Firms that inspect roofs, power lines and solar fields need a battery-powered multirotor camera drone that one person can carry through a door, set down on site and fly in light rain. It takes thermal and daylight pictures in one flight, and the picture must stay level while the aircraft leans in wind. We sell it from a catalogue to small inspection and survey crews. They own no workshop, so the battery and the camera unit must come off by hand, without tools. Crews fly over other people's property, so one stopped rotor must not mean a crash.

The crews already own 22.2 V, 20 Ah packs of 205 x 92 x 65 mm and 2.4 kg, and the aircraft must take them. Their flight permission ends at 9.65 kg take-off mass.

| Item | Target or limit |
|---|---|
| Yearly volume | 100 |
| Length and width, propellers turning | 1,150 mm each at most |
| Height, standing | 550 mm at most |
| Mass ready to fly, with camera unit | 8.35 kg |
| Payload on the quick-change mount | 2.9 kg |
| Camera alone | up to 1 kg |
| Full drive power | 3,200 W at 22.2 V |
| Flight time with camera unit | 15 min at least |
| Camera view | 150° to each side, 30° up, 90° down, at 90°/s |
| Picture held level | to 30° of sideways lean |
| Ground clearance under the level camera | 50 mm at least |
| Any one rotor stopped | level, controlled landing |
| Touchdown | 0.7 m/s without damage |
| Sideways knock at a rotor | 50 N without damage |
| Protection | IP55 |
| Build cost | 7,000 dollars |

# The design

**Eight rotors inside 1,150 mm**

The stopped-rotor demand comes first. Four single rotors fail it, because losing one leaves a corner with no lift. Eight rotors in a flat ring would survive. But with 406 mm propellers and 24 mm between their tips, the ring's radius is 430 / (2 sin 22.5°) = 562 mm, and the aircraft is about 1,530 mm across. So I stack the rotors in four coaxial pairs, on a 600 mm square. That comes to about 1,012 mm each way.

I size each rotor for 20 N, or 160 N in all, against 95 N at 9.65 kg. With one rotor stopped, its corner and the opposite one give 20 N each, and the other two give 27 N each of their 40 N. The upper and lower rotors turn in opposite senses, and their total thrusts can still be matched, so yaw balances too.

At 20 N the disc (0.13 m²) needs an ideal 160 W. The motor gives 0.028 N m per ampere, so 0.5 N m at 18 A. At 6,200 rpm that is 325 W on the shaft, which leaves about half for blade losses and the upper rotor's wash. Direct drive therefore does, and there is no gearbox to wear. The upper propeller pulls on its motor and the lower one pushes, so each 4 mm shaft is held both ways: by a clip under one ball bearing, and by the motor's bell, which rests on the other through a shim.

**A metal frame inside a moulded skin**

A carbon shell laid up with its arms would save roughly a kilogram. It also costs hours of handwork per hull, and the cost aim rules that out. I split the job instead: aluminium carries the rotors, legs and battery, and plastic keeps the weather out.

The pack sets the hull's middle. It lies between two folded bulkheads 99 mm apart, with a 3 mm deck over it and an 8 mm leg plate under it. Each arm ends in a fork that reaches from one plate to the other, 74.5 mm apart, with three M4 screws in each. Two rotors at 40 N, 354 mm out, load the plates with only 40 x 354 / 74.5 = 190 N. The sideways knock is harder on the fork. Its outer screws are 19 mm apart, so 50 N x 354 mm over two such pairs puts about 470 N on each screw.

Four arms per aircraft make 400 a year. Each is a tapering eight-sided tube with a 1.4 mm wall and a fork at its root. Milled, it would have to be made in halves and joined. I have it investment-cast in A356 and heat-treated. The hollow is narrowest at the waist, so one core draws out to each end. The wide tip holds two speed controllers against its metal walls, in the rotors' wash. At the pod, a milled hard point carries two folded motor carriers, tied into a closed box.

The two hull shells are moulded in ASA with 2 mm walls. I shape them for plain two-part tools without slides, with 0.6° of draft. Printing them in nylon needs no tool, but I estimate about three times the cost per shell. The hatch and the battery door are small and are printed. The hatch must be plastic in any case: the GPS receiver looks through it.

**Landing**

At 9.65 kg and an estimated 6 g, a 0.7 m/s touchdown gives 568 N, or 284 N a leg. The legs splay by 22°, which puts each foot 115 mm outside its bracket. If the skids slide freely, the bending moment is 33 N m. A 25 x 1 mm aluminium tube has a section modulus of 435 mm³, so it sees 76 N/mm², well under yield. The cast brackets take the legs, glued and bolted, and bear directly on the leg plate through openings in the shell. The radios sit in a box on each leg.

Nose-first, the front ends of the skids take it all: 284 N each, 200 mm ahead of the tee. A 12 x 1 mm tube (88 mm³) would bend at about 650 N/mm², so the skids are 20 x 1 mm tube (270 mm³), which sees about 210. At the leg the moment is 284 N x 227 mm = 64 N m, or 148 N/mm² in its tube. Higher up, the cable's 8 mm hole leaves the tube 314 mm³ for 59 N m, or about 190 N/mm². The tee grips 31 mm of the leg, so its mouth takes 6 x 64,000 / 31² = 400 N per millimetre, shared by two walls. At 2.3 mm thick they would split at 87 N/mm²; at 6.3 mm they see 32, and printed nylon bears about 45.

**Keeping the picture level**

The camera hangs on three direct-drive motors: pan, roll, then tilt. Geared servos would be smaller, but their backlash would show in a zoomed picture. Direct drive only works if the load is balanced, so the camera, its cradle and the side arms slide in slots under thumb knobs. A 1 kg camera left 10 mm off its axis needs 0.1 N m, and the motors give 0.4 N m continuously. All three motors are alike. Each has two preloaded bearings and a hollow spindle for the cables. Stops on pan and tilt keep anyone from winding the cables up by hand.

Six silicone mounts separate the gimbal from the rotors' vibration. Above them, a plate with three arms twists 45° into a ring under the belly, and a spring catch drops in. One arm is wider, so the plate enters only one way round. The ring clamps the shell's floor against an aluminium plate inside, so here the plastic does carry load: 29 N in flight and about 170 N at touchdown, which a pull test must prove.

**Power and wiring**

Full power is 144 A. It passes a 150 A blind-mate connector that engages as the battery tray slides in from the tail. The tray stops against a milled bracket, so the power board takes no push. The supply leads run along the bulkheads into the arms. The motors' leads stay inside the arms and pods.

**Assembly and service**

The frame is built and wired first, and tested in the open. Then it goes into the lower shell, and the upper shell is bonded on. Pods, legs, hatch, battery and payload follow. Afterwards the avionics are reached through the hatch, and the power board through the hatch and the battery bay. The speed controllers draw out of the arm's tip once the motors and hard point are off.

**Check**

- **Size:** met. About 1,012 mm each way against 1,150, and about 467 mm high at the rear blade tips against 550. With the blades turned fore and aft it is about 670 mm wide, and passes an ordinary door, about 750 mm clear.
- **Mass:** missed. I estimate 9.55 kg with the camera unit against 8.35 kg. This is the price of aluminium in place of carbon. A carbon hull would bring about 8.6 kg, still a little over, with room for a 1 kg camera and nearly the full payload. Will you pay for its handwork? The last 0.25 kg must then come out of the metal parts, unless you allow 8.6 kg. Without the carbon hull, the fuses and the pack's plugs must fit into the 0.10 kg left under 9.65 kg, which is to be weighed.
- **Payload:** missed in use. The mount is laid out for 2.9 kg, but the 9.65 kg limit leaves about 1.8 kg, including the gimbal.
- **Camera of 1 kg:** missed for mass. The motors can hold it, but it is about half a kilogram heavier than the camera fitted, and only about 0.1 kg is left under 9.65 kg.
- **Drive power:** the rating is met, at 8 x 400 = 3,200 W. The connector has only 6 A in hand, and the electronics can take about 3 A of that. Its heating, and the power board's, must still be worked out and measured in the closed hull.
- **Flight time:** to be tested. Hover takes an ideal 570 W. If 45% of the electrical power ends up there, 80% of the pack's 444 Wh lasts about 17 min.
- **View:** the ranges are met, with 170° to each side against 150°, and stops at 35° up and 95° down against 30° and 90°. But between about 90° and 140° to each side, a leg and its radio box block part or all of the level view, as the two lenses sit side by side. The boxes must move and the legs fold, or may crews turn the aircraft instead? The 90°/s is to be tested. One case holds both the thermal and the daylight camera.
- **Level picture:** the range is met, with 35° of roll looking ahead and 35° of upward tilt looking sideways, against 30°; the control is to be tested.
- **Ground clearance:** met, at 70 mm under the tray's knobs against 50.
- **Stopped rotor:** the thrust suffices; the control is to be tested.
- **Touchdown and knock:** to be tested. I expect an arm to yield near 270 N at the pod. Nose-first, the skids see about 210 N/mm² and the legs 190, under the alloy's 240, and the tees 32 of about 45. A nose-first drop must prove all three.
- **IP55:** missed as drawn, and to be tested once mended. The hull, arms and camera have seals, but hull, camera and radio boxes drain through open 2 mm holes, and the gimbal controller's cover through a 3 x 1 mm slot. The first 5 admits no 1 mm wire, so all of these need vent plugs. The radio boxes' 0.25 mm gap round the leg would let a jet in, so sealant closes it at both ends of each box. The motors and pods are open and drain, so the light boards and encoders there need lacquer.
- **Pack:** met for size, as the tray is 212 x 94.8 mm inside for 205 x 92, with 3.5 mm over its straps for swelling, but missed for its leads. Each pack's leads must first be joined to the tray's socket, which is a bench job. The tray must come with leads that plug into the pack by hand. Room for the plugs and a fuse is still to be shown, as only 19 mm lies between the pack and the power board. Which connector do your packs have, and does it carry 144 A? Pack and camera unit come off by hand, each held by a spring catch.
- **Build cost:** not costed; parts, moulds and handwork must be priced against 7,000 dollars before release. The moulded shells, laser-cut plates and repeated gimbal motors serve it.

Two more trade-offs are mine. The hull is bonded shut, so changing an arm means cutting the bond. And no fuse lies between the pack and the speed controllers; the pack's own protection has to do. A short could start a fire, so each controller's lead must get a fuse at the power board, and the pack's lead a slower one, with ratings still to be worked out: each must carry its full current for good, 18 A at a controller, and break what the pack gives in a short. Whether the pack's protection waits for the small fuses must be tested: if it trips first, one shorted controller stops all eight rotors.

The model that follows has neither the fuses, the plug-in pack leads nor the vent plugs yet, and they hold up its release, as does the blocked view; the hull awaits your answer.

design.py (build123d, millimetres) builds the pieces and their assembly, and ends with product, the parts list, where each made piece names the folder of its shop programs. Its other words: bodies: what moves as one, the first standing still; joins: how the copies of a body hold; joints: a tree, each at 0 in the pose drawn; after: joints that move first; holds_by: the pair that keeps a setting, or hand, or load; stops: copies that meet at the end of a range; springs: their two ends; cables: drawn only; order: each copy with the way it comes from, and how far; show: about six seconds of the product at work; comes_out: pulls right out; yearly: how many are made in a year; spec: the ratings, loads, sizes and flows of such a product; drives: what moves each axis; tools: tool points with their payload; balances: it walks, flies, swims or balances. Part 1 of 4:

FILE: design.py
"""Coaxial eight-rotor camera drone with a three-axis gimbal and a thermal and daylight camera. The nose points to -y."""
import math
from functools import cache

from build123d import *


# ---------------------------------------------------------------- airframe
PITCH = 600  # between the rotor axes, both ways
POD_HEIGHT, TRIM = 378, 2.5  # middle of the four pods above the floor; nose-down stance
SWEEP, DIHEDRAL = 48, 5  # of each arm, from x and from level
GLUE, PIN_SEAT, PRESS, DRAFT = 0.1, 3.98, 0.01, 0.6  # bond line; reamed seat of a 4 mm dowel; interference of a bearing's seat; degrees of draft
SHUT_OFF = 3  # degrees at which the steel of a mould shuts on steel
SINTERED = 0.25  # play at each side of a sintered piece
# The hull is its skin, lofted from nose to tail with a wing at each side, trimmed to the rim that runs round it and out along the arms.
# Rows: y, crown, canopy crease (x, z), keel
CANOPY = [(-172, -30, 39, -31, -60), (-142, -8, 54, -14, -69), (-112, 9, 64, 1, -74), (-82, 22, 71, 11, -77), (-52, 31, 75, 17, -78), (-22, 35, 77, 20, -78.5), (8, 35, 77, 20, -78),
          (38, 33, 76, 18, -76), (68, 30, 73, 17, -73), (98, 26, 69, 15, -71), (128, 22, 63, 14, -70), (158, 17, 55, 11, -69), (188, 11, 47, 6, -68)]
# Rows: y, knee of the shoulder (x, z), top and underside of the wing's tip, knee of the cheek (x, z), bilge (x, z), reach of the blends at both knees
FLANKS = [
    (-172, 44, -33, -33, -46, 44, -42, 41, -56, 4),
    (-157, 51, -25, -26, -41, 50, -38, 47, -59, 6),
    (-142, 58, -21, -20, -39, 56, -36, 53, -62, 10),
    (-127, 65, -18, -12, -37.5, 62, -36, 59, -65, 16),
    (-112, 72, -15, -5, -37.5, 67, -38, 64, -68, 21),
    (-97, 79, -12, -7, -37, 72, -41, 69, -71, 24),
    (-82, 87, -10, -11, -37, 79, -45, 74, -73, 24),
    (-67, 94, -6, -21, -41, 92, -52, 81, -75, 21),
    (-52, 98, 0, -32, -46, 108, -60, 91, -76, 16),
    (-22, 100, 5, -37, -52, 118, -66, 104, -76, 12),
    (23, 100, 7, -36, -52, 118, -66, 104, -76, 12),
    (53, 98, 2, -24, -46, 106, -59, 90, -74, 16),
    (68, 94, -3, -16, -41, 90, -51, 78, -72, 21),
    (83, 87, -8, -10, -37, 76, -45, 68, -70, 24),
    (98, 78, -12, -7, -37, 68, -41, 62, -68, 24),
    (113, 70, -14, -5, -37.5, 63, -38, 58, -67, 20),
    (128, 65, -15, -9, -38, 60, -37, 56, -67, 13),
    (158, 58, -15, -16, -40, 55, -37, 51, -66, 7),
    (188, 50, -15, -16, -40, 49, -37, 46, -65, 6),
]
WING_X, HULL_STEP, NOSE_Y = 145, 15, -165
HULL_ENDS = [(-176, 60), (180, 60), (180, 3), (154, -38), (131, -60), (131, -95), (-144.4, -95), (-145, -59), (-176, -19.5)]  # chin and tail, (y, z)
# Stations of the rim, one side, front to rear: x, y, foot of its upright band, run of the bevel over it, run and drop of the facet under it
RIM_NOSE = [(44, NOSE_Y, -35.5, 2, 2, 11), (50, -157, -34, 2, 2, 11), (63, -142, -32, 4, 4, 11), (80, -122, -30.5, 9, 9, 12)]
RIM_FLANK = [(118, y, -32, 6, 28, 53) for y in (-45, 0, 45)]
RIM_TAIL = [(79, 118, -29, 6, 9, 14), (69, 136, -28, 2, 8, 24), (62, 158, -27, 1.5, 8, 30), (54, 188, -27, 1.5, 8, 30)]
RIM_BEVEL, RIM_INSIDE, RIM_OUTSIDE, RIM_ARMPIT = 11, (-283, -253, -248), (-296, -262, -248), (15, 19)  # stations along the two sides of each arm; facet at the flank's first
RIM_STRIP = ((52, -28.5), (84, -23.5), 2.5, 0.5)  # a sunk strip in each side of the nose's rim: ends of its upper edge (x, z), corner, depth
CHEEK, CHEEK_Y, CHEEK_R = [(52, -80), (54, -40), (90, -40), (90, -80)], -113, 6  # the hollow under the rim steps in to the nose's narrow keel: section (x, z), step, blend
# The shells meet in a bonded lap just under the rim's upper edge, and end at TAIL_Y, where the battery door begins
WALL, TAIL_Y, SEAM_Z, SEAM_LIP, SHELL_BOND = 2, 121, -19, 1.4, 0.15
SEAM = [(-200, -39), (-126, SEAM_Z), (-66, SEAM_Z), (45, -12), (66, -15), (86, SEAM_Z), (200, SEAM_Z)]  # (y, z)
LAP, LAP_T, LAP_END = 3, 1.3, (-300, 26)  # the upper shell's tongue: depth, thickness; it stops so far along and beside each arm
HATCH = [(45, -120), (57, -75), (62, -20), (60, 30)]  # one side, front to rear
HATCH_SCREWS = [(s * x, y, z) for x, y, z in ((38, -109, 7.4), (52, -30, 26.7), (47, 20, 27.8)) for s in (-1, 1)]  # seats of the heads
HATCH_PAD, HATCH_WASHER = 3.5, (3.2, 7, 0.5)
HATCH_BOSS, HATCH_CUP, HATCH_EAR = 10, (10.6, 14.4), 16  # a boss under each seat stands in a cup (inside, outside) in an ear of the shell's ledge
GASKET, GASKET_FREE = 1, 1.5  # the hatch's seal is squeezed by a third
DOOR_GAP, DOOR_GASKET_FREE, DOOR_SKIRT, DOOR_LAND = 3.4, 5, 1.9, 5  # so is the door's, with the tray back against its catch; a skirt of the door hides it
TAIL_LEAN = 0.5  # the draft sets the shells' rear face so far back at the sill
STATIC_PORT, STATIC_PORT_Z, STATIC_PORT_D, STATIC_MESH = (0, -122), (-75.5, -69), (14, 8), (12, 0.3)  # the barometer breathes through a boss under the nose
DRAIN, KEEL_DRAIN_Y, BELLY_DRAIN_X = 2, -82, 14  # at the hull's two low points
# Battery bay, bulkheads, deck and all that they carry
BAY_HALF, BAY_FLOOR, BAY_TOP = 49.5, -62, 11  # 3.5 over the straps, for a pack that swells
BULKHEAD_T, BULKHEAD_R, BULKHEAD_Y, RAIL_W, FLANGE_W, FLANGE_Y = 1.5, 1.5, (-84, 88), 14, 14, (-26, 26)
BULKHEAD_X = BAY_HALF + BULKHEAD_T
RAIL_X, RAIL_SCREW_Y, RAIL_NOTCH, TAB_Z = 44, (-72, 80), 7, (-57, -34)
RAIL_Z, RAIL_SCREWS = BAY_FLOOR - BULKHEAD_T, [(s * RAIL_X, y) for s in (-1, 1) for y in RAIL_SCREW_Y]
DECK_T, DECK_X, DECK_SCREW_Y, CLINCH_HOLE = 3, 57.5, (-16, 16), 4.2
DECK = [(75, -49.5), (75, -26), (63.5, -15), (63.5, 15), (75, 26), (75, 49.5)]  # one side, front to rear
DECK_TOP, DECK_WINDOW = BAY_TOP + DECK_T, (31, 0, 24, 70)  # window: x, y, width, length
DECK_SCREWS = [(s * DECK_X, y) for s in (-1, 1) for y in DECK_SCREW_Y]
TRAY_T, TRAY_HALF, TRAY_TAB, TRAY_SIDE_Y = 1.5, 48.9, 86, (-82, 114)
TRAY_TOPS = (BAY_TOP - 0.3, -24, -12)  # of the sides, which the deck holds down, of the front tab and of the rear tab
TRAY_WINDOWS, TRAY_WINDOW, TRAY_WINDOW_Z, TRAY_LEAD_IN = (-47, 16, 79), (54, 50), -23, (12, 3)
TRAY_EAR = (34, -8)  # each side is folded in behind the pack, and holds the door's top: inner end, lower edge
DOOR_Y, DOOR_SCREWS = TAIL_Y + DOOR_GAP, [(s * x, z) for x, z in ((29, -51), (39.5, 0)) for s in (-1, 1)]
PAD, BATTERY, BATTERY_Y = (36, 36, 2), (92, 205, 65), -88
BUFFER, BATTERY_STOP = (86, 12, 1), (36, 18)  # buffers keep the pack off the screws at both ends of the tray
BATTERY_Z, BATTERY_END, TRAY_FRONT = BAY_FLOOR + TRAY_T + PAD[2], BATTERY_Y + BATTERY[1], BATTERY_Y - BUFFER[2]
STRAP_X, STRAP_Y, STRAP_W, STRAP_T = 32, (-45, 70), 20, 1
SILL_Z = BAY_FLOOR - STRAP_T - 0.4
BAY_MOUTH = [(BAY_HALF, BAY_TOP), (51.7, SEAM_Z), (BAY_HALF, -60.5), (47.5, -62.5), (35, SILL_Z)]  # one side, (x, z); it widens toward the seam, for the moulds
DOOR_GASKET, DOOR_GASKET_W = [(50.1, 11.3), (52.3, SEAM_Z), (50.1, -60.5), (47.7, -62.8), (35, -63.5)], 5  # its inner edge, likewise
PLUG_Z, PLUG_PITCH, PLUG_PIN, PLUG_TAIL = -34, 18, 7, 5
SOCKET, SOCKET_EAR, SOCKET_SCREW_X, SHROUD = (36, 16, 12), (11, 6.5), 28, (43, 22, 12.5)  # nose and ears of the socket on the tray; funnel of the plug
PLUG_FLOOR, PLUG_EAR = 2.5, (10, 1, 5)  # the socket ends 2 short of the floor. Ears: width, and from and to behind the board
OVERTRAVEL = 1  # past the catch, the tray meets the posts of the plug's bracket
STOP_Y, PLUG_POST, PLUG_LAND, PLUG_BAR = TRAY_FRONT - TRAY_T - OVERTRAVEL, (36, 46.5, -23, 6), 3, (3.5, 1.5)  # posts: x and height about the plug; bar under the plug: height, set back
PLUG_WINDOW, PLUG_CORNER = (SHROUD[0] / 2 + 1.5, SHROUD[1] / 2 + 1.5), 3.2
CATCH_X, CATCH_Y, CATCH_SEAT = 40.5, 66, BAY_FLOOR - 9
CATCH_THREAD, CATCH_TRAVEL, CATCH_SLOT = 7, 4, (5, 4.6, 1.5)  # the pin stands out by its travel; slot in the tray: width, length, corner
GRIP = [(80, 129), (65, 129), (55, 139), (55, 141), (80, 141)], (-44, -26)  # finger recess in each side of the door: (x, y), and z
POWER_BOARD, POWER_Y = (126, 48, 2), -107  # its rear face; it stands upright in the nose
POWER_HOLES = [(s * 42, z) for s in (-1, 1) for z in (-19, -5)]
POWER_PADS_X, POWER_PADS_Z = (54, 59.5), (-50, -36, -26, -15)  # plus and minus of the speed controllers' leads
SUPPLY_LEAD, SUPPLY_LANES, SUPPLY_BEND, PACK_LEAD = 3, (53.2, 56.6), 9.5, 6  # 14 AWG to the speed controllers, along the bulkheads; 8 AWG from the pack
AUTOPILOT, AUTOPILOT_Y, GPS, GPS_Y = (44, 44, 13), -19, (40, 40, 11), 26

# ---------------------------------------------------------------- arms and pods: x outward along the arm, z along the rotor axis
CUFF, WAIST, ROOT = (42, 45, 12), (30, 24, 8), (38, 26, 8)  # width, height, corner
ARM_TIP, CUFF_X, WAIST_X, ROOT_X = -24, (-40, -86), -110, -266
FLARE, FLARE_X, SHANK = 1.6, -242, (36.8, 25.7, 8)  # the arm swells to the shells' skin, which goes on from it at ROOT_X: by how much, from where, and its section there
ARM_WALL, ARM_END, ARM_BAND, ARM_RIB = 1.4, -336, (22, 1.6), (6, 16)  # band at the root: length, extra wall; ribs in the cuff: width, z of their screws
# The fork between deck and leg plate, measured in plan: two hollow horns, each with a pad for three screws
FORK_SCREWS, FORK_THREAD = [(-354, -9.5), (-354, 9.5), (-345, 0)], 10
FORK_PAD, FORK_PAD_T, FORK_WALL, FORK_NOSE, FORK_BEVEL = (-358.5, -339.5, 28), 7.5, 2, 10, 3  # pad: from, to, width
FORK_FOOT, FORK_FOOT_Z = (-331, -317, 36), 5  # on the tube: heel, toe, width; the heel lies so far off the axis
BAND_Z = ROOT[1] / 2 + ARM_BAND[1]
CUFF_PIP = (-76, 5, 1.2)  # a stud under the cuff: x, diameter, height
ARM_FILLET, ARM_STOCK = 0.8, 0.6  # of the casting; stock on the mouth, the fork's pads and the brackets' ribs
ESC, ESC_X = (42, 10, 19), -64  # a speed controller lies on each side wall of the cuff, which the rotors' wash cools
ESC_Y = (CUFF[0] - ESC[1]) / 2 - ARM_WALL
HARD_POINT_T, HARD_POINT_FLANGE, HARD_POINT_WALL, WIRE_WAY = 6, 1.5, 1.5, (11, 20)  # only the flange's edge shows
ARM_MOUTH = CUFF_X[0] - HARD_POINT_FLANGE
POD_D, POD_WAIST_D, POD_END_D, POD_HALF, POD_WALL, POD_SEAM = 62, 60.5, 57, 39.5, 1.8, 0.1
POD_NECK_X = CUFF_X[0] + 0.2
SCREW_Z, CARRIER_SCREW_Y, POD_SCREW_Y, POD_SEAT_X, POD_LUG = 5.5, 10, 18.5, 21, 7.4
SLIT, SLIT_Z, LENS_FLAT = (20, 4), 5.7, 0.6  # the lens ends in flats, which leave room for the stub of its gate
LIGHT_BOARD, LIGHT_Y = (19, 20, 1), 26.1
CARRIER_T, CARRIER_R, CARRIER_TOP, CARRIER_FRONT, CARRIER_FOOT = 2.5, 2.5, 17, 18, 0.3
CARRIER_HALF, CARRIER_FLARE, CARRIER_NOTCH, CARRIER_ACCESS, CARRIER_TIE = (15, 22), (5, 12), 8.3, 7.5, (10, 20, 2)
GROMMET_D, MOTOR_GROMMET_D = 6, 8
ARM_SEAL_T, PHASES, LAMP_LEAD = 2, (5.4, 3.2), (1.6, 3.8)  # three 18 AWG wires in a sleeve, and the lamp's lead: diameter, distance from the arm's axis

# ---------------------------------------------------------------- rotor motor, 4012 outrunner: z = 0 on its mounting face
MOTOR_CIRCLE, MOTOR_FLANGE, MOTOR_LEAD_D, MOTOR_LEAD_CIRCLE = 25, 5, 6.5, 23.5  # four M3 on the usual 25 mm circle
BEARING_684, MOTOR_TUBE, MOTOR_STACK = (4, 9, 4), 25, (9, 21)
BELL_D, BELL_FLOOR, BELL_TOP = 46.4, 26, 32
MOTOR_BASE_OUT = [(15.7, 0), (16, 0.3), (16, MOTOR_FLANGE), (8, MOTOR_FLANGE), (8, MOTOR_STACK[0]), (6.5, MOTOR_STACK[0]), (6.5, MOTOR_TUBE - 0.3), (6.2, MOTOR_TUBE)]
MOTOR_BELL_OUT = [(21.7, 21.5), (22, 21.8), (22, 24.5), (BELL_D / 2, 24.5), (BELL_D / 2, 25.5), (21, 28.2), (17, 30.4), (10, BELL_TOP)]
MOTOR_BELL_IN = [(20.5, 21.5), (20.5, BELL_FLOOR), (2.3, BELL_FLOOR), (1.985, BELL_FLOOR + 0.3), (1.985, BELL_TOP)]
BELL_WINDOWS, BELL_WINDOW_R, BELL_SPOKE = 6, (12, 19.8), 5
MOTOR_SHAFT, CLIP_GROOVE, CLIP_T, CLIP_RECESS = (-2, 35), (3.2, 0.7), 0.6, (7.4, 0.7)
SHAFT_D = BEARING_684[0] - 0.01  # g5: it slides in the bearings, and is 0.02 tight in the bell
CLIP_Z = (0, BELL_TOP - CLIP_RECESS[1] + CLIP_T)  # upper faces of the clips under the base and over the bell
PROP_D, PROP_HUB, PROP_HOLES, DISC = 406, (20, 3.5), 12, (18, 1.5)  # hub with a 4 mm bore and two holes 12 mm apart
# Rows: radius, leading edge (y, z), trailing edge (y, z), thickness
BLADE = [(7, 6, 0, -6, 0, 2.6), (22, 8, 0.5, -9, -1, 3), (42, 12, 2.5, -18, -6.5, 3), (64, 15, 3.5, -25, -9.5, 2.8), (92, 15, 3, -24, -7, 2.4),
         (125, 13, 2, -20, -4, 2), (160, 10, 1.5, -15, -2, 1.6), (188, 6, 1, -11, -1, 1.2), (PROP_D / 2, -1, 0.2, -6, -0.2, 0.8)]
PROP_ANGLES = [100, 102, 79, 79, 106, 109, 72, 72]

# ---------------------------------------------------------------- landing gear: z along the leg, from the skid's axis
TRACK, FOOT_Y, SPLAY, RAKE = 474.8, 80.8, 22, 15
LEG_D, SKID_D, TUBE_WALL = 25, 20, 1  # the skids bear a nose-first landing on their front ends
LEG_SPAN, SKID_Y, CAP = (19, 353.5), (-156, 168), (24, 32)
TEE_D, TEE_TOP, TEE_RUN, SLEEVE_D = 38, 50, (24, -36, 32), 29
BOX = [(0, 54), (82, 62), (82, 114), (0, 138)]  # side of the radio box, (y, z)
BOX_CAP_SCREWS = [(-9.8, 109.6), (9.8, 66.4)]  # (x, z)
BOX_BOLT, BRACKET_BOLT, AERIAL_Z, KNOB_AT = 77, 337.5, 80, (42, 76)
LEG_PAD, LEG_PLATE_T, LEG_PLATE_WINDOW = 2, 8, (-10, 124, 35, 15)  # the window lies over the payload's socket: y, width, length, corner
LEG_PLATE = [(45, -38.5), (51, -50), (76, -50), (80, -38), (91.5, -27), (91.5, 9), (76, 28), (76, 50), (47, 50), (60, 19)]  # one side, front to rear
LEG_PLATE_Z = RAIL_Z - LEG_PLATE_T
BRACKET = [(66.5, -82), (130, -82), (112, -36), (95, -36), (95, LEG_PLATE_Z - LEG_PAD), (66.5, LEG_PLATE_Z - LEG_PAD)]  # web and foot, (x, z) on the airframe; the foot's top lies in a recess of the shell
BRACKET_Y, NOTCH_Y, BRACKET_SOLE = (-27, 9), (-33, 13), (6, 0.8)  # the sole stands proud of the web: height, step
BRACKET_RIB, RIB_PLAY, BRACKET_WAY, LEG_BOND = (67.5, 10), 0.25, 15, 0.15  # two ribs pass the shell and bear on the leg plate: inner end, width
LEG_ROWS = (-20.5, 2.5)
LEG_SCREWS = [(x, y) for x in (72, 87) for y in LEG_ROWS]

# ---------------------------------------------------------------- payload mount: level, about the pan axis, heights above the floor
PAN_Y, BELLY_Z, BELLY_FLOOR, BELLY_PLATE_T = -8, 296, 2.5, 2
LOCK_D, LOCK_Z, LOCK_LIP, LOCK_BORE, LOCK_ROOM, LOCK_CIRCLE = 122, 287, 290, 96, 108, 115  # inside of the twist lock
BELLY_FLAT, BELLY_R = LOCK_D / 2 - 0.2, (1.5, 0.75)  # the well that carries the lock: its flat, and its corner outside and inside
LOCK_TWIST, LOCK_PLATE_T, LOCK_PLATE_CIRCLE, CATCH_Z = 45, 3, 64, 291.8
LOCK_ARMS, LOCK_PLAY, LOCK_STOP, LOCK_CORNER = [(90, 34), (210, 24), (330, 24)], 2, 0.2, 1.6  # angle and width; the wide arm passes only its own gap, and takes the catch
LOCK_RAMP, CATCH_RAMP = (6, 1), (10, 4)  # length and rise: of the lip's entries, and of the wide arm's leading corner
LOCK_GASKET, LOCK_GASKET_GAP = (114, 120, 1.5), 1  # squeezed by a third, it keeps the arms on the lip and rain off the connector
ISOLATOR_D, ISOLATOR_Z, ISOLATOR_SEAM, ISOLATOR_FLOOR, ISOLATOR_CIRCLE = 166, (255, 279), 270, 3, 148
LID_POST_D, LID_POST_Z = 7, ISOLATOR_Z[0] + 5  # the bowl hangs on six posts of the lid
DAMPER, DAMPER_TAP, DAMPER_CIRCLE, DAMPER_PLATE_T, DAMPER_RECESS = (15, 15), 4, 116, 2.5, 0.5
DAMPER_Z = ISOLATOR_Z[0] + ISOLATOR_FLOOR
DAMPER_TOP = DAMPER_Z + DAMPER[1]
PAN_RANGE, STOP_R, STOP_POST, STOP_RING, STOP_RING_Z = 170, 26, (6, 18), (59, 63.8, 2), 1  # a tooth in the pan drum meets a post under the damper plate

# ---------------------------------------------------------------- gimbal motor, 5808 outrunner: z = 0 on its mounting face
DRUM_D, DRUM_H, DRUM_FLOOR, DRUM_CIRCLE, DRUM_WINDOW = 68, 28, 22, 44, (29, 4, 28)  # windows: radius, width, angle
HUB_CIRCLE, HUB_FLANGE, HUB_TUBE, BEARING_6800, HUB_STACK = 33, 5, 17, (10, 19, 5), (6, 14)
HUB_GROOVE, ENCODER_LEAD = (5.4, 10.8), 1.6  # way of the leads through the flange and up inside the stator: width, radius of its floor
HUB_OUT = [(19.7, 0), (20, 0.3), (20, HUB_FLANGE), (14, HUB_FLANGE), (14, HUB_STACK[0]), (13, HUB_STACK[0]), (13, HUB_TUBE - 0.3), (12.7, HUB_TUBE)]
DRUM_OUT = [(33.5, 0.6), (DRUM_D / 2, 1.1), (DRUM_D / 2, 17.5), (27, 25), (26, 25), (26, DRUM_H - 0.4), (25.6, DRUM_H)]
DRUM_IN = [(32.3, 0.6), (32, 0.9), (32, 15), (31, 15), (31, 17.5), (26.5, DRUM_FLOOR), (5, DRUM_FLOOR), (5, 26), (5.3, 26.3), (7.8, 26.3), (7.8, DRUM_H)]
SPINDLE_BORE, SPINDLE_GROOVE, SPINDLE_HEAD, SPINDLE_CLIP = 7.2, (9.6, -1, 0.1), (15, 26.3, 27.8), 1  # the clip lies on the groove's outer flank, and bears on the inner ring
PRELOAD_GAP, PRELOAD_TURNS = 2.2, 3  # a wave spring between the other inner ring and the encoder's ring, 5 high when free: 0.3 of scatter moves its 45 N by 5
SPINDLE_END, SPINDLE_WAY, SPINDLE_FITS = -3, 19, (9.98, 10.04)  # slides in the bearings; pressed into the drum

# ---------------------------------------------------------------- gimbal frame and camera
PAN_Z, TILT_Y, TILT_Z, POST_Y, TILT_X = 258, -38, 120, 93, -115  # POST_Y, PAN_Z and TILT_X are the motors' mounting faces
BAR_W, SLOT_W, POST_SLOT_W, WIDE_SLOT = 26, 4.4, 4.2, 8
PAN_ARM_T, PAN_ARM_R, PAN_ARM_FRONT, PAN_ARM_KNEE, PAN_PAD_T, PAN_PAD_Z = 6, 5.5, -46, 68, 9, (180, 214)
PAN_ARM_Z, PAN_WASHER = PAN_Z - DRUM_H, (4.3, 9, 0.8)  # a locked screw behind the pan axis shares the load with the knob before it
POST_T, POST_TOP, POST_KNOB_Z, POST_PIN_Z, POST_WINDOW = 5, 219, 197, (184, 210), (157, 179)
COVER_H, COVER_CIRCLE, GIMBAL_BOARD, GIMBAL_HOLES, GIMBAL_BOARD_Z = 20, 59, (54, 1.6), 30.5, 11  # inside of the cover
COVER_ENTRY, COVER_LEADS = (10, 10), (2, 6.5)  # width and depth of the cable entry; places of the two leads in it
CLAMP, CLAMP_BACK, CLAMP_WAY, ROLL_TUBE_D, ROLL_TUBE_PITCH = (56, 30, 6.7), 7, 7, 8, 17.4
GIMBAL_LEAD, TIE = 2.6, (2.5, 0.8)
ROLL_TUBE_Y = POST_Y - DRUM_H - CLAMP_BACK
SIDE_ARM_T, SIDE_BAR, SIDE_ARM_L, SIDE_SLOT, SIDE_CHAMFER = 12, (28, 6), 112, (80, 104), 1.5
CORNER, CORNER_LIP, CORNER_PLAY = (22, 33, 12), 3, 0.06  # its lips embrace the side arm's bar
CAMERA_X, CRADLE_T, CRADLE_SPAN, CRADLE_TOP, CRADLE_FOOT = 12.5, 4, 191, 65, -42.5
IDLER_X = CAMERA_X + CRADLE_SPAN / 2 + CRADLE_T + 1  # inner face of the idler arm
IDLER_OUT = [(25.6, 0), (26, 0.4), (26, 5.6), (25.6, 6), (6.3, 6), (6.3, 6.5), (4.98, 6.5), (4.98, 11.2), (4.7, 11.5)]
IDLER_RECESS, IDLER_DISH = (54, 5.5), (26, 52, 1)  # the dish is a ring in the idler arm's outer face: diameters, depth
IDLER_LAND = (65, 2.5)  # outside it the arm's inner face is set back, so that the foot screws pass at every setting of the cradle; diameter, depth
TILT_RANGE, TILT_STOP_ANGLE, TILT_STOP_GROOVE = (-35, 95), 155, (5, 4)  # a dowel in the idler hub, at this angle from the knob, meets the ends of a groove in the idler arm; width, depth
FOOT, FOOT_SCREW_Y, FOOT_KNOB, TRAY = (40, 50, 6), 20, 9.5, (189, 30, 5)
CAMERA_FRONT = [(-66, -30), (66, -30), (66, 20), (52, 34), (19, 34), (14, 28), (-34, 28), (-39, 34), (-66, 34)]  # (x, z) about the tilt axis
CAMERA_REAR = [(-66, -30), (66, -30), (66, 25.5), (-5, 25.5), (-5, 41), (-59, 41), (-66, 34)]
CAMERA_Y, CASE_WALL, LENS_X, LENS_D = (-44, -16, 48), 2, (-18.5, 36.5), (36, 30)
BEZEL = (44, 40, 1.5)  # ring round the daylight lens: diameters, height
CASE_OPENING = [(-61.5, -25.5), (61.5, -25.5), (61.5, 18), (56, 23.5), (-61.5, 23.5)]  # of the rear half, 1.5 clear of the thermal core
CASE_SKIRT, CASE_LAND, CASE_GASKET, CASE_GASKET_FREE = 1.2, 4.5, 2, 3  # the halves' joint: a foam gasket behind a skirt, squeezed by a third
LENS_CORD, LENS_GROOVE, LENS_SEAL_Y = 3, (2.3, 4.2), -37  # O-rings on the barrels, squeezed by 23%; groove: depth, width
THERMAL, DAYLIGHT = (44, 36, 44), (36, 54, 38)  # the cores
CASE_POSTS, CASE_FEET, CORE_SCREW_Y = [(-57.5, -21.5), (57.5, -21.5), (-57.5, 17), (11, 17)], (-49, 11), (-8, 8)
SENSOR_BOARD, SENSOR_AT, SENSOR_HOLES = (52, 32, 1.6), (-26, 38, 0), [(x, y) for x in (-22, 22) for y in (-12, 12)]
CAMERA_AERIAL, SMA, PANEL_NUT = (CAMERA_REAR[3][0], 39, 33.5), 6.35, (8, 1.8)  # the aerials' bulkheads have the SMA thread, 1/4-36
FOOT_Z = CAMERA_FRONT[0][1] - TRAY[2] - FOOT[2]

# ---------------------------------------------------------------- frames
UP, DOWN, OUT, IN, AFT, FORE = (0, 0, 1), (0, 0, -1), (1, 0, 0), (-1, 0, 0), (0, 1, 0), (0, -1, 0)
STAND = (Align.CENTER, Align.CENTER, Align.MIN)
FLIP, ABOUT = Rot(180, 0, 0), Rot(0, 0, 180)
AIR = Pos(0, 0, POD_HEIGHT) * Rot(TRIM, 0, 0)
CORNERS = [(-1, -1), (1, -1), (1, 1), (-1, 1)]
ARM_PLANS, RISE = [Pos(sx * PITCH / 2, sy * PITCH / 2) * Rot(0, 0, sy * (SWEEP if sx > 0 else 180 - SWEEP)) for sx, sy in CORNERS], Rot(0, -DIHEDRAL, 0)
PODS = [AIR * plan * RISE for plan in ARM_PLANS]
HALVES = [pod * turn for pod in PODS for turn in (Pos(), FLIP)]  # upper, lower
MOTORS = [half * Pos(0, 0, CARRIER_TOP) for half in HALVES]
ROTORS = [motor * Rot(0, 0, -angle if k % 2 else angle) for k, (motor, angle) in enumerate(zip(MOTORS, PROP_ANGLES))]
SKIDS = [Pos(s * TRACK / 2, FOOT_Y, CAP[0] / 2) * Rot(0, -s * SPLAY, 0) for s in (-1, 1)]
LEGS = [skid * Rot(RAKE, 0, 0) for skid in SKIDS]
MOUNT = Pos(0, PAN_Y, 0)
PAN, ROLL, TILT = (Plane(at, x_dir=x, z_dir=z).location for at, x, z in (((0, PAN_Y, PAN_Z), FORE, DOWN), ((0, POST_Y, TILT_Z), UP, FORE), ((TILT_X, TILT_Y, TILT_Z), UP, OUT)))
DRUMS = [PAN * Rot(0, 0, 90), ROLL, TILT]  # the pan drum has two opposite threads under the arm; the tilt drum's x points to its knob
HUBS = [PAN, ROLL, TILT * Rot(0, 0, -90)]  # x points to the leads
MOTOR_ARM = HUBS[2]
IDLER_ARM = Plane((IDLER_X, TILT_Y, TILT_Z), x_dir=AFT, z_dir=IN).location
IDLER = Plane((IDLER_X - 1, TILT_Y, TILT_Z), x_dir=UP, z_dir=OUT).location
CRADLES = [TILT * Pos(0, 0, DRUM_H), IDLER * FLIP]
CAMERA = Pos(CAMERA_X, TILT_Y, TILT_Z)
COVER = ROLL * FLIP * Pos(0, 0, POST_T)
REACH = ROLL_TUBE_Y - TILT_Y
BLOCKS = [arm * Pos(REACH, 0, SIDE_BAR[1] - SIDE_ARM_T) for arm in (MOTOR_ARM, IDLER_ARM)]
FEET = [CAMERA * turn * Pos(-CRADLE_SPAN / 2, 0, FOOT_Z) for turn in (Pos(), ABOUT)]
POWER = Plane((0, POWER_Y, PLUG_Z), x_dir=OUT, z_dir=FORE).location
CATCHES = [AIR * Pos(CATCH_X, CATCH_Y, CATCH_SEAT) * FLIP, MOUNT * Plane((0, LOCK_D / 2, CATCH_Z), x_dir=OUT, z_dir=AFT).location]


def facing(at, way):
    return Plane(at, z_dir=way).location


def crosswise(at, way):
    return Plane(at, x_dir=OUT, z_dir=way).location


def ring(diameter, count, start=0):
    return [(diameter / 2 * math.cos(a), diameter / 2 * math.sin(a)) for a in (math.radians(start + k * 360 / count) for k in range(count))]


def boss(at, way, d, height, mode=Mode.ADD):
    with Locations(facing(at, way)):
        Cylinder(d / 2, height, align=STAND, mode=mode)


def bore(at, way, d, depth):
    boss(at, way, d, depth, Mode.SUBTRACT)


def countersink(at, way, d):
    """Seat of an ISO 10642 head."""
    with Locations(facing(at, way)):
        Cone(1.12 * d + 0.05, d / 2, 0.62 * d + 0.05, align=STAND, mode=Mode.SUBTRACT)


def block(x, y, z, mode=Mode.ADD):
    with Locations((min(x), min(y), min(z))):
        Box(abs(x[1] - x[0]), abs(y[1] - y[0]), abs(z[1] - z[0]), align=Align.MIN, mode=mode)


def outline(points, plane=Plane.XY, radius=0):
    with BuildSketch(plane) as sketch:
        with BuildLine():
            Polyline(*points, close=True)
        make_face()
        if radius:
            fillet(sketch.vertices(), radius)
    return sketch.sketch


def both_sides(side):
    return [*side, *((-x, y) for x, y in side[::-1])]


def turned(outside, inside=None, mode=Mode.ADD):
    """Revolves a section; both contours are (r, z) with z rising."""
    inside = inside or [(0, outside[0][1]), (0, outside[-1][1])]
    revolve(outline([*outside, *inside[::-1]], Plane.XZ).faces(), Axis.Z, mode=mode)


def inset(points, by):
    """A clockwise polygon, moved inward."""
    points, moved = [Vector(p) for p in points], []
    for before, here, after in zip(points[-1:] + points[:-1], points, points[1:] + points[:1]):
        a, b = (Vector(w.Y, -w.X).normalized() for w in (here - before, after - here))
        moved.append(here + (a + b) * (by / (1 + a.dot(b))))
    return moved


def octagon(x, section, less=0.0, draft=False):
    """With draft, the sides lean in from the mould's parting at z = 0."""
    w, h, c = section[0] / 2, section[1] / 2, section[2]
    side = [(w - c, h), *([(w - 0.15, h - c), (w, 0), (w - 0.15, c - h)] if draft else [(w, h - c), (w, c - h)]), (w - c, -h)]
    return outline(inset([*side, *((-y, z) for y, z in side[::-1])], less), Plane.YZ.offset(x))


def bearing_seats(bearing, length, way):
    """Bore of a tube with a bearing at each end and a shoulder for each outer ring."""
    r, w = (bearing[1] - PRESS) / 2, bearing[2]
    return [(r + 0.3, 0), (r, 0.3), (r, w), (way / 2, w), (way / 2, length - w), (r, length - w), (r, length - 0.3), (r + 0.3, length)]


MOTOR_BASE_IN, HUB_IN = bearing_seats(BEARING_684, MOTOR_TUBE, 7.8), bearing_seats(BEARING_6800, HUB_TUBE, 17)


# ================================================================ body
def row_at(rows, y):
    """A table's values at y, on a smooth curve through its rows."""
    rates = [[(v - u) / (b[0] - a[0]) for u, v in zip(a, b)] for a, b in zip(rows, rows[1:])]
    slopes = [[(p + q) / 2 for p, q in zip(a, b)] for a, b in zip(rates[:1] + rates, rates + rates[-1:])]
    k = min(max(sum(row[0] <= y for row in rows) - 1, 0), len(rows) - 2)
    h = rows[k + 1][0] - rows[k][0]
    t = (y - rows[k][0]) / h
    return [(1 - t) ** 2 * (a + t * (2 * a + h * p)) + t * t * (b + (1 - t) * (2 * b - h * q)) for a, b, p, q in zip(rows[k], rows[k + 1], slopes[k], slopes[k + 1])][1:]


def hull_net(y):
    """Control points of the skin's section, clockwise from the crown."""
    (crown, cx, cz, keel), (sx, sz, top, under, ux, uz, bx, bz, reach) = row_at(CANOPY, y), row_at(FLANKS, y)
    over, below = ((x + 2 * reach, z + (tip - z) * 2 * reach / (WING_X - x)) for x, z, tip in ((sx, sz, top), (ux, uz, under)))
    side = [(cx, cz), (sx, sz), over, (WING_X, top), (WING_X, under), below, (ux, uz), (bx, bz)]
    return [Vector(p) for p in [(0, 2 * crown - cz), *side, (0, 2 * keel - bz), *((-x, z) for x, z in side[::-1])]]


def curve(net):
    """Runs from the first control point to the last, and rounds those between."""
    spans = len(net) - 2
    return BSpline(net, [0, 0, *range(spans + 1), spans, spans], 2)


def hull_section(y, depth):
    """The net moves in by the depth, and by more where the skin slants along the hull."""
    net, before, after, moved = hull_net(y), hull_net(y - 5), hull_net(y + 5), []
    for k, here in enumerate(net):
        a, b = (Vector(w.Y, -w.X).normalized() for w in (here - net[k - 1], net[(k + 1) % len(net)] - here))
        (p, q), c = (depth * math.hypot(1, normal.dot(after[k] - before[k]) / 10) for normal in (a, b)), a.dot(b)
        moved.append(here + ((a + b) * ((p + q) / 2 / (1 + c)) if c > 0.8 else (a * (p - c * q) + b * (q - c * p)) / (1 - c * c)))
    with BuildSketch(Plane.XZ.offset(-y)) as section:
        with BuildLine():
            for first, last in ((1, 4), (4, 5), (5, 8), (8, 10), (10, 13), (13, 14), (14, 17), (17, 19)):
                (curve if last - first > 1 else Line)((moved + moved)[first:last + 1])
        make_face()
    return section.sketch


@cache
def skin(depth=0.0):
    """Canopy, shoulders, cheeks and belly, or the surface that lies so far under them."""
    with BuildPart() as solid:
        loft([hull_section(y, depth) for y in range(CANOPY[0][0], CANOPY[-1][0] + 1, HULL_STEP)])
    return solid.part


def seam_at(y):
    (a, low), (b, high) = next(pair for pair in zip(SEAM, SEAM[1:]) if y <= pair[1][0])
    return low + (high - low) * (y - a) / (b - a)


def beside_arm(k, side, places, first=(RIM_BEVEL, RIM_BEVEL)):
    """Stations of the rim along one side of an arm, outward; the rim takes on the facets of the arm's flare."""
    half, foot = ROOT[0] / 2 + FLARE, ROOT[2] - ROOT[1] / 2 - FLARE * math.tan(math.pi / 8)
    points = [(ARM_PLANS[k] * RISE * Pos(x, side * half, foot)).position for x in places]
    return [(*point, RIM_BEVEL, *((RIM_BEVEL, RIM_BEVEL) if n else first)) for n, point in enumerate(points)]


RIM = [[*RIM_NOSE, *beside_arm(1, -1, RIM_INSIDE)], [*beside_arm(1, 1, RIM_OUTSIDE, RIM_ARMPIT)[::-1], *RIM_FLANK, *beside_arm(2, -1, RIM_OUTSIDE, RIM_ARMPIT)], [*beside_arm(2, 1, RIM_INSIDE)[::-1], *RIM_TAIL]]


def along_rim(profile):
    """A solid that follows the rim all round; the profile gives each station's points (outward, z), from top to bottom."""
    stretches, rails = [], []
    for stations in RIM:
        plan = [Vector(*station[:2]) for station in stations]
        normals = [Vector(w.Y, -w.X).normalized() for w in (b - a for a, b in zip(plan, plan[1:]))]
        lead = Vector(FORE) if stations is RIM[0] else normals[0]
        mitres = [(a + b) / (1 + a.dot(b)) for a, b in zip([lead, *normals], [*normals, normals[-1]])]
        stretches.append(zip(*([at + mitre * out + Vector(0, 0, z) for out, z in profile(*station[1:])] for at, mitre, station in zip(plan, mitres, stations))))
    for side in zip(*stretches):
        nets = [*side, *([Vector(-p.X, p.Y, p.Z) for p in net[::-1]] for net in side[::-1])]
        with BuildLine() as rail:
            for net, following in zip(nets, nets[1:] + nets[:1]):
                curve(net)
                Line(net[-1], following[0])
        rails.append(rail.wire())
    return Solid.make_loft(rails, ruled=True)


@cache
def rim(depth=0.0):
    def profile(y, foot, bevel, run, drop):
        top = seam_at(y) + SEAM_LIP
        points = [(-bevel - 1.2, 60), (-bevel, top + RIM_BEVEL), (0, top), ((foot - top) * math.tan(math.radians(2 * DRAFT)), foot), (-run, foot - drop), (-run - 1.2, -100)]
        moved = inset([(points[0][0], 70), *points, (points[-1][0], -110), (-100, 0)], depth)[1:7]
        return [(p.X, z) for p, z in zip(moved, [60, *(p.Y for p in moved[1:-1]), -100])]
    return along_rim(profile)


def cheeks(grow):
    with BuildPart() as hollows:
        extrude(outline(inset(CHEEK, -grow), Plane.XZ.offset(100), CHEEK_R + grow), 70, dir=FORE)
        split(bisect_by=Plane(Pos(0, CHEEK_Y + grow, CHEEK[1][1]) * Rot(90 + 2 * DRAFT, 0, 0)))
        mirror(about=Plane.YZ)
    return hollows.part


@cache
def hull(depth=0.0):
    """The body's outside, or the surface that lies so far under it."""
    with BuildPart() as solid:
        add(skin(depth))
        add(rim(depth), mode=Mode.INTERSECT)
        extrude(outline(inset(HULL_ENDS, depth), Plane.YZ), 150, both=True, mode=Mode.INTERSECT)
    return solid.part


def hatch_plan(z, grow, ears):
    with BuildSketch(Plane.XY.offset(z)) as plan:
        with BuildLine():
            for s in (-1, 1):
                Spline(*((s * (x + grow), y + grow * (y == HATCH[-1][1]) - grow * (y == HATCH[0][1])) for x, y in HATCH))
            for (x, y), way in ((HATCH[0], -1), (HATCH[-1], 1)):
                Line((-x - grow, y + way * grow), (x + grow, y + way * grow))
        make_face()
        fillet(plan.vertices(), 8 + grow)
        if ears:
            with Locations(*(seat[:2] for seat in HATCH_SCREWS)):
                Circle(HATCH_EAR / 2, mode=Mode.SUBTRACT)
    return plan.sketch


@cache
def hatch_prism(grow=0.0, ears=False):
    with BuildPart() as prism:
        if ears:
            extrude(hatch_plan(-12, grow, ears), 60, dir=UP)
        else:
            loft([hatch_plan(-12, grow - 0.4, ears), hatch_plan(48, grow + 0.4, ears)])
    return prism.part


def drafted(x, y, z, frame=Pos()):
    """A block that has these sizes at z[0], and widens by the draft toward z[1]."""
    with BuildPart() as solid:
        with BuildSketch(Plane((sum(x) / 2, sum(y) / 2, z[0]), x_dir=OUT, z_dir=(0, 0, z[1] - z[0]))):
            Rectangle(abs(x[1] - x[0]), abs(y[1] - y[0]))
        extrude(amount=abs(z[1] - z[0]), taper=-DRAFT)
    return frame * solid.part


def drafted_boss(at, d, height):
    """Has its diameter at that place, and widens by twice the draft over the height, up or down."""
    with Locations(facing(at, (0, 0, height))):
        Cone(d / 2, d / 2 + abs(height) * math.tan(math.radians(2 * DRAFT)), abs(height), align=STAND)


def round_arms(start, half):
    """A block round each arm, from a place along it outward."""
    with BuildPart() as room:
        block((start, ROOT_X + 40), (-half, half), (-half, half))
    return [plan * RISE * room.part for plan in ARM_PLANS]


@cache
def body(depth):
    """The hull between the arms' flares and the door, with the hollows of the nose, the level seat of the payload lock and the notches of the leg brackets."""
    (wall_x, roof), pad_z, thick, level = BRACKET[3], BRACKET[-1][1], 1.25 * depth, AIR.inverse() * MOUNT * Pos(0, 0, BELLY_Z)
    with BuildPart() as belly:
        drafted_boss((0, level.position.Y, -88), LOCK_D + 7 - 2 * thick, 26)
        split(bisect_by=Plane(level).offset(thick))
        split(bisect_by=Plane(level * facing((0, BELLY_FLAT - thick, 0), FORE)))  # a flat, so that the catch's hexagon can turn
        fillet(belly.faces().sort_by(Axis.Z)[0].edges(), BELLY_R[depth > 0])
    with BuildPart() as solid:
        add(hull(depth))
        add([*round_arms(ROOT_X, ROOT[0]), cheeks(depth)], mode=Mode.SUBTRACT)
        end, lean = TAIL_Y - depth, 70 * math.tan(math.radians(DRAFT))
        extrude(outline([(end, SEAM_Z), (end - lean, SEAM_Z + 70), (200, SEAM_Z + 70), (200, SEAM_Z - 70), (end - lean, SEAM_Z - 70)], Plane.YZ), 150, both=True, mode=Mode.SUBTRACT)
        span = (NOTCH_Y[0] - thick, NOTCH_Y[1] + thick)
        for s in (-1, 1):
            add([drafted((s * (wall_x - thick), s * 130), span, (roof + thick, -90)), drafted((s * (BRACKET[0][0] - 0.5 - thick), s * 110), (span[0] + 1, span[1] - 1), (pad_z + LEG_PAD * depth / WALL, -90))], mode=Mode.SUBTRACT)
        add(belly.part)
    return solid.part


@cache
def shell_room():
    """The inside of both shells, rounded along the rear wall and the chin"""
    with BuildPart() as room:
        add(body(WALL))
        rear = room.edges().filter_by(lambda e: e.bounding_box().min.Y > TAIL_Y - WALL - 1 and e.bounding_box().size.Z > 0.1)
        fillet(rear, WALL / 2)
        chin = room.edges().filter_by(lambda e: abs(e.center().X) < 1 and e.center().Y < CHEEK_Y).sort_by(Axis.Z)[0]
        fillet(chin, WALL / 2)
    return room.part


def beside_seam(side, lift=0.0):
    """All that lies over (1) or under (-1) the seam."""
    with BuildPart() as room:
        extrude(outline([*((y, z + lift) for y, z in SEAM), (SEAM[-1][0], side * 120), (SEAM[0][0], side * 120)], Plane.YZ), 200, both=True)
    return room.part


def arm_seats(side):
    """Each arm's root is bonded into a trough of either shell, which opens toward the seam"""
    w, h, c = ROOT[0] / 2 + SHELL_BOND, ROOT[1] / 2 + SHELL_BOND, ROOT[2] + SHELL_BOND / 2
    with BuildPart() as trough:
        extrude(outline(both_sides([(w - c, side * h), (w, side * (h - c)), (w + 0.25, -side * h)]), Plane.YZ.offset(ROOT_X + 1)), 45, dir=IN)
    return [plan * RISE * trough.part for plan in ARM_PLANS]


def bay_mouth():
    with BuildPart() as mouth:
        extrude(outline(both_sides(BAY_MOUTH), Plane.XZ.offset(-TAIL_Y)), 3.2, both=True)
    return mouth.part


def upright_rim(depth, lean):
    """Follows the rim so far inside it at the seam, and leans outward toward the top by an angle."""
    return along_rim(lambda *station: [((z - SEAM_Z) * math.tan(math.radians(lean)) - depth, z) for z in (60, -100)])

def rim_strips():
    """They run out into the facet under the rim, so that the mould draws off them"""
    (inner, low), (outer, high), radius, depth = RIM_STRIP
    with BuildPart() as strips:
        extrude(outline([(inner, low), (outer, high), (outer + 1, high - 20), (inner - 1, high - 20)], Plane.XZ.offset(110), radius), 60, dir=FORE)
        mirror(about=Plane.YZ)
        add(upright_rim(depth, 2 * DRAFT), mode=Mode.SUBTRACT)
    return strips.part


def make_upper_shell():
    with BuildPart() as room:
        add(shell_room())
        add(upright_rim(WALL + SHELL_BOND + LAP_T, -DRAFT), mode=Mode.INTERSECT)
    with BuildPart() as tongue:
        add(rim(WALL + SHELL_BOND))
        add([beside_seam(1), beside_seam(-1, -LAP), *round_arms(*LAP_END)], mode=Mode.SUBTRACT)
        split(bisect_by=Plane.XZ.offset(2 * WALL - TAIL_Y))
    with BuildPart() as ledge:  # carries the hatch on its gasket
        add(skin(WALL / 2) & hatch_prism(3))
        add(Pos(0, 0, -WALL) * skin(WALL + GASKET), mode=Mode.SUBTRACT)
        for x, y, z in HATCH_SCREWS:
            drafted_boss((x, y, z - HATCH_PAD - 7), 9.6, HATCH_PAD + 5)
            drafted_boss((x, y, z - HATCH_PAD - WALL), HATCH_CUP[1], HATCH_PAD + WALL)
    with BuildPart() as shell:
        add(body(0))
        add(beside_seam(-1), mode=Mode.SUBTRACT)
        add(tongue.part)
        add(room.part, mode=Mode.SUBTRACT)
        add([*arm_seats(1), bay_mouth()], mode=Mode.SUBTRACT)
        add(ledge.part)
        add([hatch_recess(), hatch_prism(-6, True)], mode=Mode.SUBTRACT)
    return shell.part


@cache
def hatch_recess():
    """What the hatch, its gasket and its inserts take from the upper shell."""
    with BuildPart() as recess:
        add(hatch_prism(0.4))
        add(skin(WALL + GASKET), mode=Mode.SUBTRACT)
        for x, y, z in HATCH_SCREWS:
            drafted_boss((x, y, z - HATCH_PAD), HATCH_CUP[0], 10)
            boss((x, y, z - HATCH_PAD), DOWN, 4, 6)
    return recess.part


def belly_recesses():
    """The seat of the battery's catch, the ways of the brackets' ribs, and the drain at the rear of the payload lock's well"""
    with BuildPart() as recesses:
        drafted_boss((CATCH_X, CATCH_Y, CATCH_SEAT), 11.5, -6)
        for s in (-1, 1):
            extrude(Pos(0, 0, LEG_PLATE_Z + RIB_PLAY) * bracket_ribs(s, RIB_PLAY), LEG_PAD + 1, dir=DOWN)
        add(drafted((BELLY_DRAIN_X - DRAIN / 2, BELLY_DRAIN_X + DRAIN / 2), (BELLY_FLAT - BELLY_FLOOR - 0.5, BELLY_FLAT + 1), (BELLY_Z + BELLY_FLOOR + 1.5, BELLY_Z - 1), AIR.inverse() * MOUNT))
    return recesses.part


def make_lower_shell():
    (low, high), (outside, way) = STATIC_PORT_Z, STATIC_PORT_D
    with BuildPart() as room:
        add(shell_room())
        with BuildPart(mode=Mode.SUBTRACT):  # posts carry the bulkheads and the battery's catch
            for x, y in RAIL_SCREWS:
                drafted_boss((x, y, RAIL_Z), 9, -22)
            drafted_boss((CATCH_X, CATCH_Y, RAIL_Z - 0.2), 13.5, -22)
    with BuildPart() as holes:
        boss((CATCH_X, CATCH_Y, RAIL_Z), DOWN, 7, 10)
        boss((*STATIC_PORT, low), UP, way, high - low)
        for x, y in RAIL_SCREWS:
            boss((x, y, RAIL_Z), DOWN, 4, 5.5)
            if y < 0:
                drafted_boss((x, y, RAIL_Z - 10.5), 3.7, 5.5)
        for x, y, d in FLOOR_HOLES:
            boss((x, y, -90), UP, d, 90 + LEG_PLATE_Z)
        for x, y in LEG_WAYS:
            boss((x, y, BRACKET[3][1] - 1), UP, LEG_WAY_D, 1.2 + 1.25 * WALL)
    with BuildPart() as shell:
        add(body(0))
        under = shell.edges().filter_by(lambda e: e.bounding_box().max.Z < CHEEK[1][1] + 0.1)
        steps = under.filter_by(lambda e: e.bounding_box().size.Y < 1 and abs(e.center().Y - CHEEK_Y) < 1)
        well = under.filter_by(lambda e: abs(e.center().X) < LOCK_D / 5 < e.bounding_box().size.X)
        fillet((steps + well).filter_by(lambda e: e.is_interior), WALL / 2)
        add(beside_seam(1), mode=Mode.SUBTRACT)
        add(room.part, mode=Mode.SUBTRACT)
        boss((*STATIC_PORT, low), UP, outside, high - low)
        add([*arm_seats(-1), bay_mouth(), rim_strips(), belly_recesses(), holes.part], mode=Mode.SUBTRACT)
    return shell.part


def on_airframe(frame, x=0.0, y=0.0, z=0.0):
    return tuple((AIR.inverse() * frame * Pos(x, y, z)).position)[:2]


LEG_WAY_D, LEG_WAYS = 10, [on_airframe(leg, z=LEG_SPAN[1] + 13) for leg in LEGS]  # of the radios' cables
FLOOR_HOLES = [(*on_airframe(MOUNT, z=BELLY_Z + 1), 24.4), *((*on_airframe(MOUNT, x, y, BELLY_Z + 1), 3.6) for x, y in ring(LOCK_CIRCLE, 6)),
               (0, KEEL_DRAIN_Y, DRAIN)]


def make_static_vent():
    with BuildPart() as mesh:
        Cylinder(STATIC_MESH[0] / 2, STATIC_MESH[1], align=STAND)
    return mesh.part


def make_hatch():
    with BuildPart() as room:
        add(skin(WALL))
        with BuildPart(mode=Mode.SUBTRACT):  # bosses close the seats from below
            for x, y, z in HATCH_SCREWS:
                boss((x, y, z - HATCH_PAD), UP, HATCH_BOSS, 10)
    with BuildPart() as hatch:
        add(skin() & hatch_prism())
        add(room.part, mode=Mode.SUBTRACT)
        for x, y, z in HATCH_SCREWS:
            boss((x, y, z - HATCH_PAD), UP, 8, HATCH_PAD - 1)
            boss((x, y, z - HATCH_PAD), UP, HATCH_WASHER[1] + 0.6, HATCH_PAD)
            bore((x, y, z), UP, HATCH_WASHER[1] + 0.6, 6)
            bore((x, y, z), DOWN, 3.8, 6)
    return hatch.part


def make_hatch_gasket():
    """At its free thickness"""
    with BuildPart() as tape:
        add(skin(WALL + GASKET - GASKET_FREE) & hatch_prism(-0.5))
        add([skin(WALL + GASKET), hatch_prism(-4)], mode=Mode.SUBTRACT)
    return tape.part


def make_door_gasket():
    """At its free thickness"""
    with BuildPart() as gasket:
        with BuildSketch():
            add(outline(inset(both_sides(DOOR_GASKET), -DOOR_GASKET_W), radius=DOOR_GASKET_W + 1))
            add(outline(both_sides(DOOR_GASKET), radius=1), mode=Mode.SUBTRACT)
        extrude(amount=DOOR_GASKET_FREE)
    return gasket.part


def grips(grow):
    plan, (low, high) = GRIP
    with BuildPart() as recesses:
        extrude(outline(inset(plan, -grow), Plane.XY.offset(low - grow)), high - low + 2 * grow, dir=UP)
        mirror(about=Plane.YZ)
    return recesses.part


def make_battery_door():
    corner, waist = inset(both_sides(DOOR_GASKET), -DOOR_GASKET_W - 0.3)[:2]
    with BuildPart() as land:  # a stiff frame behind the gasket
        block((-150, 150), (DOOR_Y, DOOR_Y + DOOR_LAND), (-100, 100))
        extrude(outline(both_sides(DOOR_GASKET), Plane.XZ.offset(-DOOR_Y), 1), DOOR_LAND, dir=AFT, mode=Mode.SUBTRACT)
    with BuildPart() as hollow:
        add(hull(WALL))
        add([grips(WALL), land.part], mode=Mode.SUBTRACT)
        block((-150, 150), (-200, DOOR_Y + WALL), (-100, 100), Mode.SUBTRACT)
    with BuildPart() as door:
        add(hull())
        block((-90, 90), (DOOR_Y - DOOR_SKIRT, 200), (-100, 100), Mode.INTERSECT)
        recess = [tuple(corner)[:2], (waist.X, SEAM_Z), (waist.X, -45), (2 * waist.X, -45), (2 * waist.X, -100)]  # open below, where it drains
        extrude(outline(both_sides(recess), Plane.XZ.offset(-DOOR_Y), DOOR_GASKET_W + 1), DOOR_SKIRT, dir=FORE, mode=Mode.SUBTRACT)
        add([hollow.part, grips(0)], mode=Mode.SUBTRACT)
        block((-22, 22), (DOOR_Y, DOOR_Y + WALL), (-48, -20), Mode.SUBTRACT)  # lets the powder out
        for x, z in DOOR_SCREWS:
            boss((x, DOOR_Y, z), AFT, 7, 10)
            bore((x, DOOR_Y, z), AFT, 2.3, 10)
    return door.part


def tray_floor_holes():
    with BuildSketch() as holes:
        with Locations(*((s * (STRAP_X + 1.3), y) for s in (-1, 1) for y in STRAP_Y)):
            RectangleRounded(2.8, STRAP_W + 2, 0.8)
        with Locations((0, -17), (0, 19)):
            RectangleRounded(60, 28, 6)
        with Locations((CATCH_X, CATCH_Y - 1.55)):  # the door's gasket holds the front flank on the pin
            RectangleRounded(*CATCH_SLOT, align=(Align.CENTER, Align.MIN))
    return holes.sketch


def tray_side_openings():
    """Windows, and the lead-in under the deck; (y, z)."""
    (length, drop), front, top = TRAY_LEAD_IN, TRAY_SIDE_Y[0], TRAY_TOPS[0]
    with BuildSketch() as openings:
        with Locations(*((y, TRAY_WINDOW_Z) for y in TRAY_WINDOWS)):
            RectangleRounded(*TRAY_WINDOW, 8)
        add(outline([(front - length, top - 2 * drop), (front + 2 * length, top + drop), (front - length, top + drop)]))
    return openings.sketch


SOCKET_SCREWS = [(s * SOCKET_SCREW_X, PLUG_Z) for s in (-1, 1)]


def make_battery_tray():
    t, (front, rear) = TRAY_T, TRAY_SIDE_Y
    x, z = TRAY_HALF - t / 2, BAY_FLOOR + t / 2
    with BuildPart() as tray:
        extrude(bent_strip([(-x, TRAY_TOPS[0]), (-x, z), (x, z), (x, TRAY_TOPS[0])], t, t, Plane.XZ.offset(-front)), rear - front, dir=AFT)
        extrude(bent_strip([(TRAY_FRONT - t / 2, TRAY_TOPS[1]), (TRAY_FRONT - t / 2, z), (DOOR_Y - t / 2, z), (DOOR_Y - t / 2, TRAY_TOPS[2])], t, t, Plane.YZ), TRAY_TAB / 2, both=True)
        for s in (-1, 1):
            ear = [(s * x, rear - 1), (s * x, DOOR_Y - t / 2), (s * TRAY_EAR[0], DOOR_Y - t / 2)]
            extrude(bent_strip(ear, t, t, Plane.XY.offset(TRAY_EAR[1])), TRAY_TOPS[0] - TRAY_EAR[1], dir=UP)
        extrude(Pos(0, 0, BAY_FLOOR) * tray_floor_holes(), t, dir=UP, mode=Mode.SUBTRACT)
        for x, z in DOOR_SCREWS:
            bore((x, DOOR_Y, z), FORE, 3.2, t)
        extrude(Plane.YZ * tray_side_openings(), TRAY_HALF + 1, both=True, mode=Mode.SUBTRACT)
        for x, z in SOCKET_SCREWS:
            bore((x, TRAY_FRONT, z), FORE, 4, t)
            countersink((x, TRAY_FRONT, z), FORE, 3)
    return tray.part


def bent_strip(path, thickness, radius, plane):
    """Section of a bent sheet along the centre line of its thickness."""
    with BuildSketch(plane) as section:
        with BuildLine():
            FilletPolyline(*path, radius=radius + thickness / 2)
            offset(amount=thickness / 2, side=Side.BOTH, kind=Kind.INTERSECTION)
        make_face()
        for end, before in ((path[0], path[1]), (path[-1], path[-2])):
            way = Vector(end) - Vector(before)
            with Locations(Pos(*end) * Rot(0, 0, math.degrees(math.atan2(way.Y, way.X)))):
                Rectangle(thickness, 1.2 * thickness, align=(Align.MIN, Align.CENTER), mode=Mode.SUBTRACT)
    return section.sketch


def bulkhead(side):
    """Rail of the battery tray, hung from the deck; it carries the power board"""
    t, x = BULKHEAD_T, BULKHEAD_X - BULKHEAD_T / 2
    path = [(BULKHEAD_X - RAIL_W, BAY_FLOOR - t / 2), (x, BAY_FLOOR - t / 2), (x, BAY_TOP - t / 2), (BAY_HALF + FLANGE_W, BAY_TOP - t / 2)]
    tab = [(x, BULKHEAD_Y[0] + 1), (x, POWER_Y + t / 2), (BULKHEAD_X - RAIL_W, POWER_Y + t / 2)]
    with BuildPart() as wall:
        extrude(bent_strip(path, t, BULKHEAD_R, Plane.XZ.offset(-BULKHEAD_Y[0])), BULKHEAD_Y[1] - BULKHEAD_Y[0], dir=AFT)
        for ends in zip(BULKHEAD_Y, FLANGE_Y):
            block((0, 100), ends, (0, 20), Mode.SUBTRACT)
        extrude(bent_strip(tab, t, BULKHEAD_R, Plane.XY.offset(TAB_Z[0])), TAB_Z[1] - TAB_Z[0], dir=UP)
        for y in DECK_SCREW_Y:
            bore((DECK_X, y, BAY_TOP), DOWN, CLINCH_HOLE, t)
        for x, z in POWER_HOLES[2:]:
            bore((x, POWER_Y, PLUG_Z + z), AFT, 3.4, t)
        for y in RAIL_SCREW_Y:
            bore((RAIL_X, y, BAY_FLOOR), DOWN, 4, t)
            countersink((RAIL_X, y, BAY_FLOOR), DOWN, 3)
        if side * CATCH_X > 0:
            block((0, CATCH_X + RAIL_NOTCH / 2), (CATCH_Y - RAIL_NOTCH / 2, CATCH_Y + RAIL_NOTCH / 2), (RAIL_Z, BAY_FLOOR), Mode.SUBTRACT)
        if side < 0:
            mirror(about=Plane.YZ, mode=Mode.REPLACE)
    return wall.part


def make_left_bulkhead():
    return bulkhead(1)


def make_right_bulkhead():
    return bulkhead(-1)


ARM_SCREWS = [tuple((plan * Pos(*at)).position)[:2] for plan in ARM_PLANS for at in FORK_SCREWS]


def strut(a, b, width, mode=Mode.ADD):
    """A bar with round ends, in a sketch."""
    way = Vector(b) - Vector(a)
    with Locations(Pos((Vector(a) + Vector(b)) / 2) * Rot(0, 0, math.degrees(math.atan2(way.Y, way.X)))):
        SlotCenterToCenter(way.length, width, mode=mode)
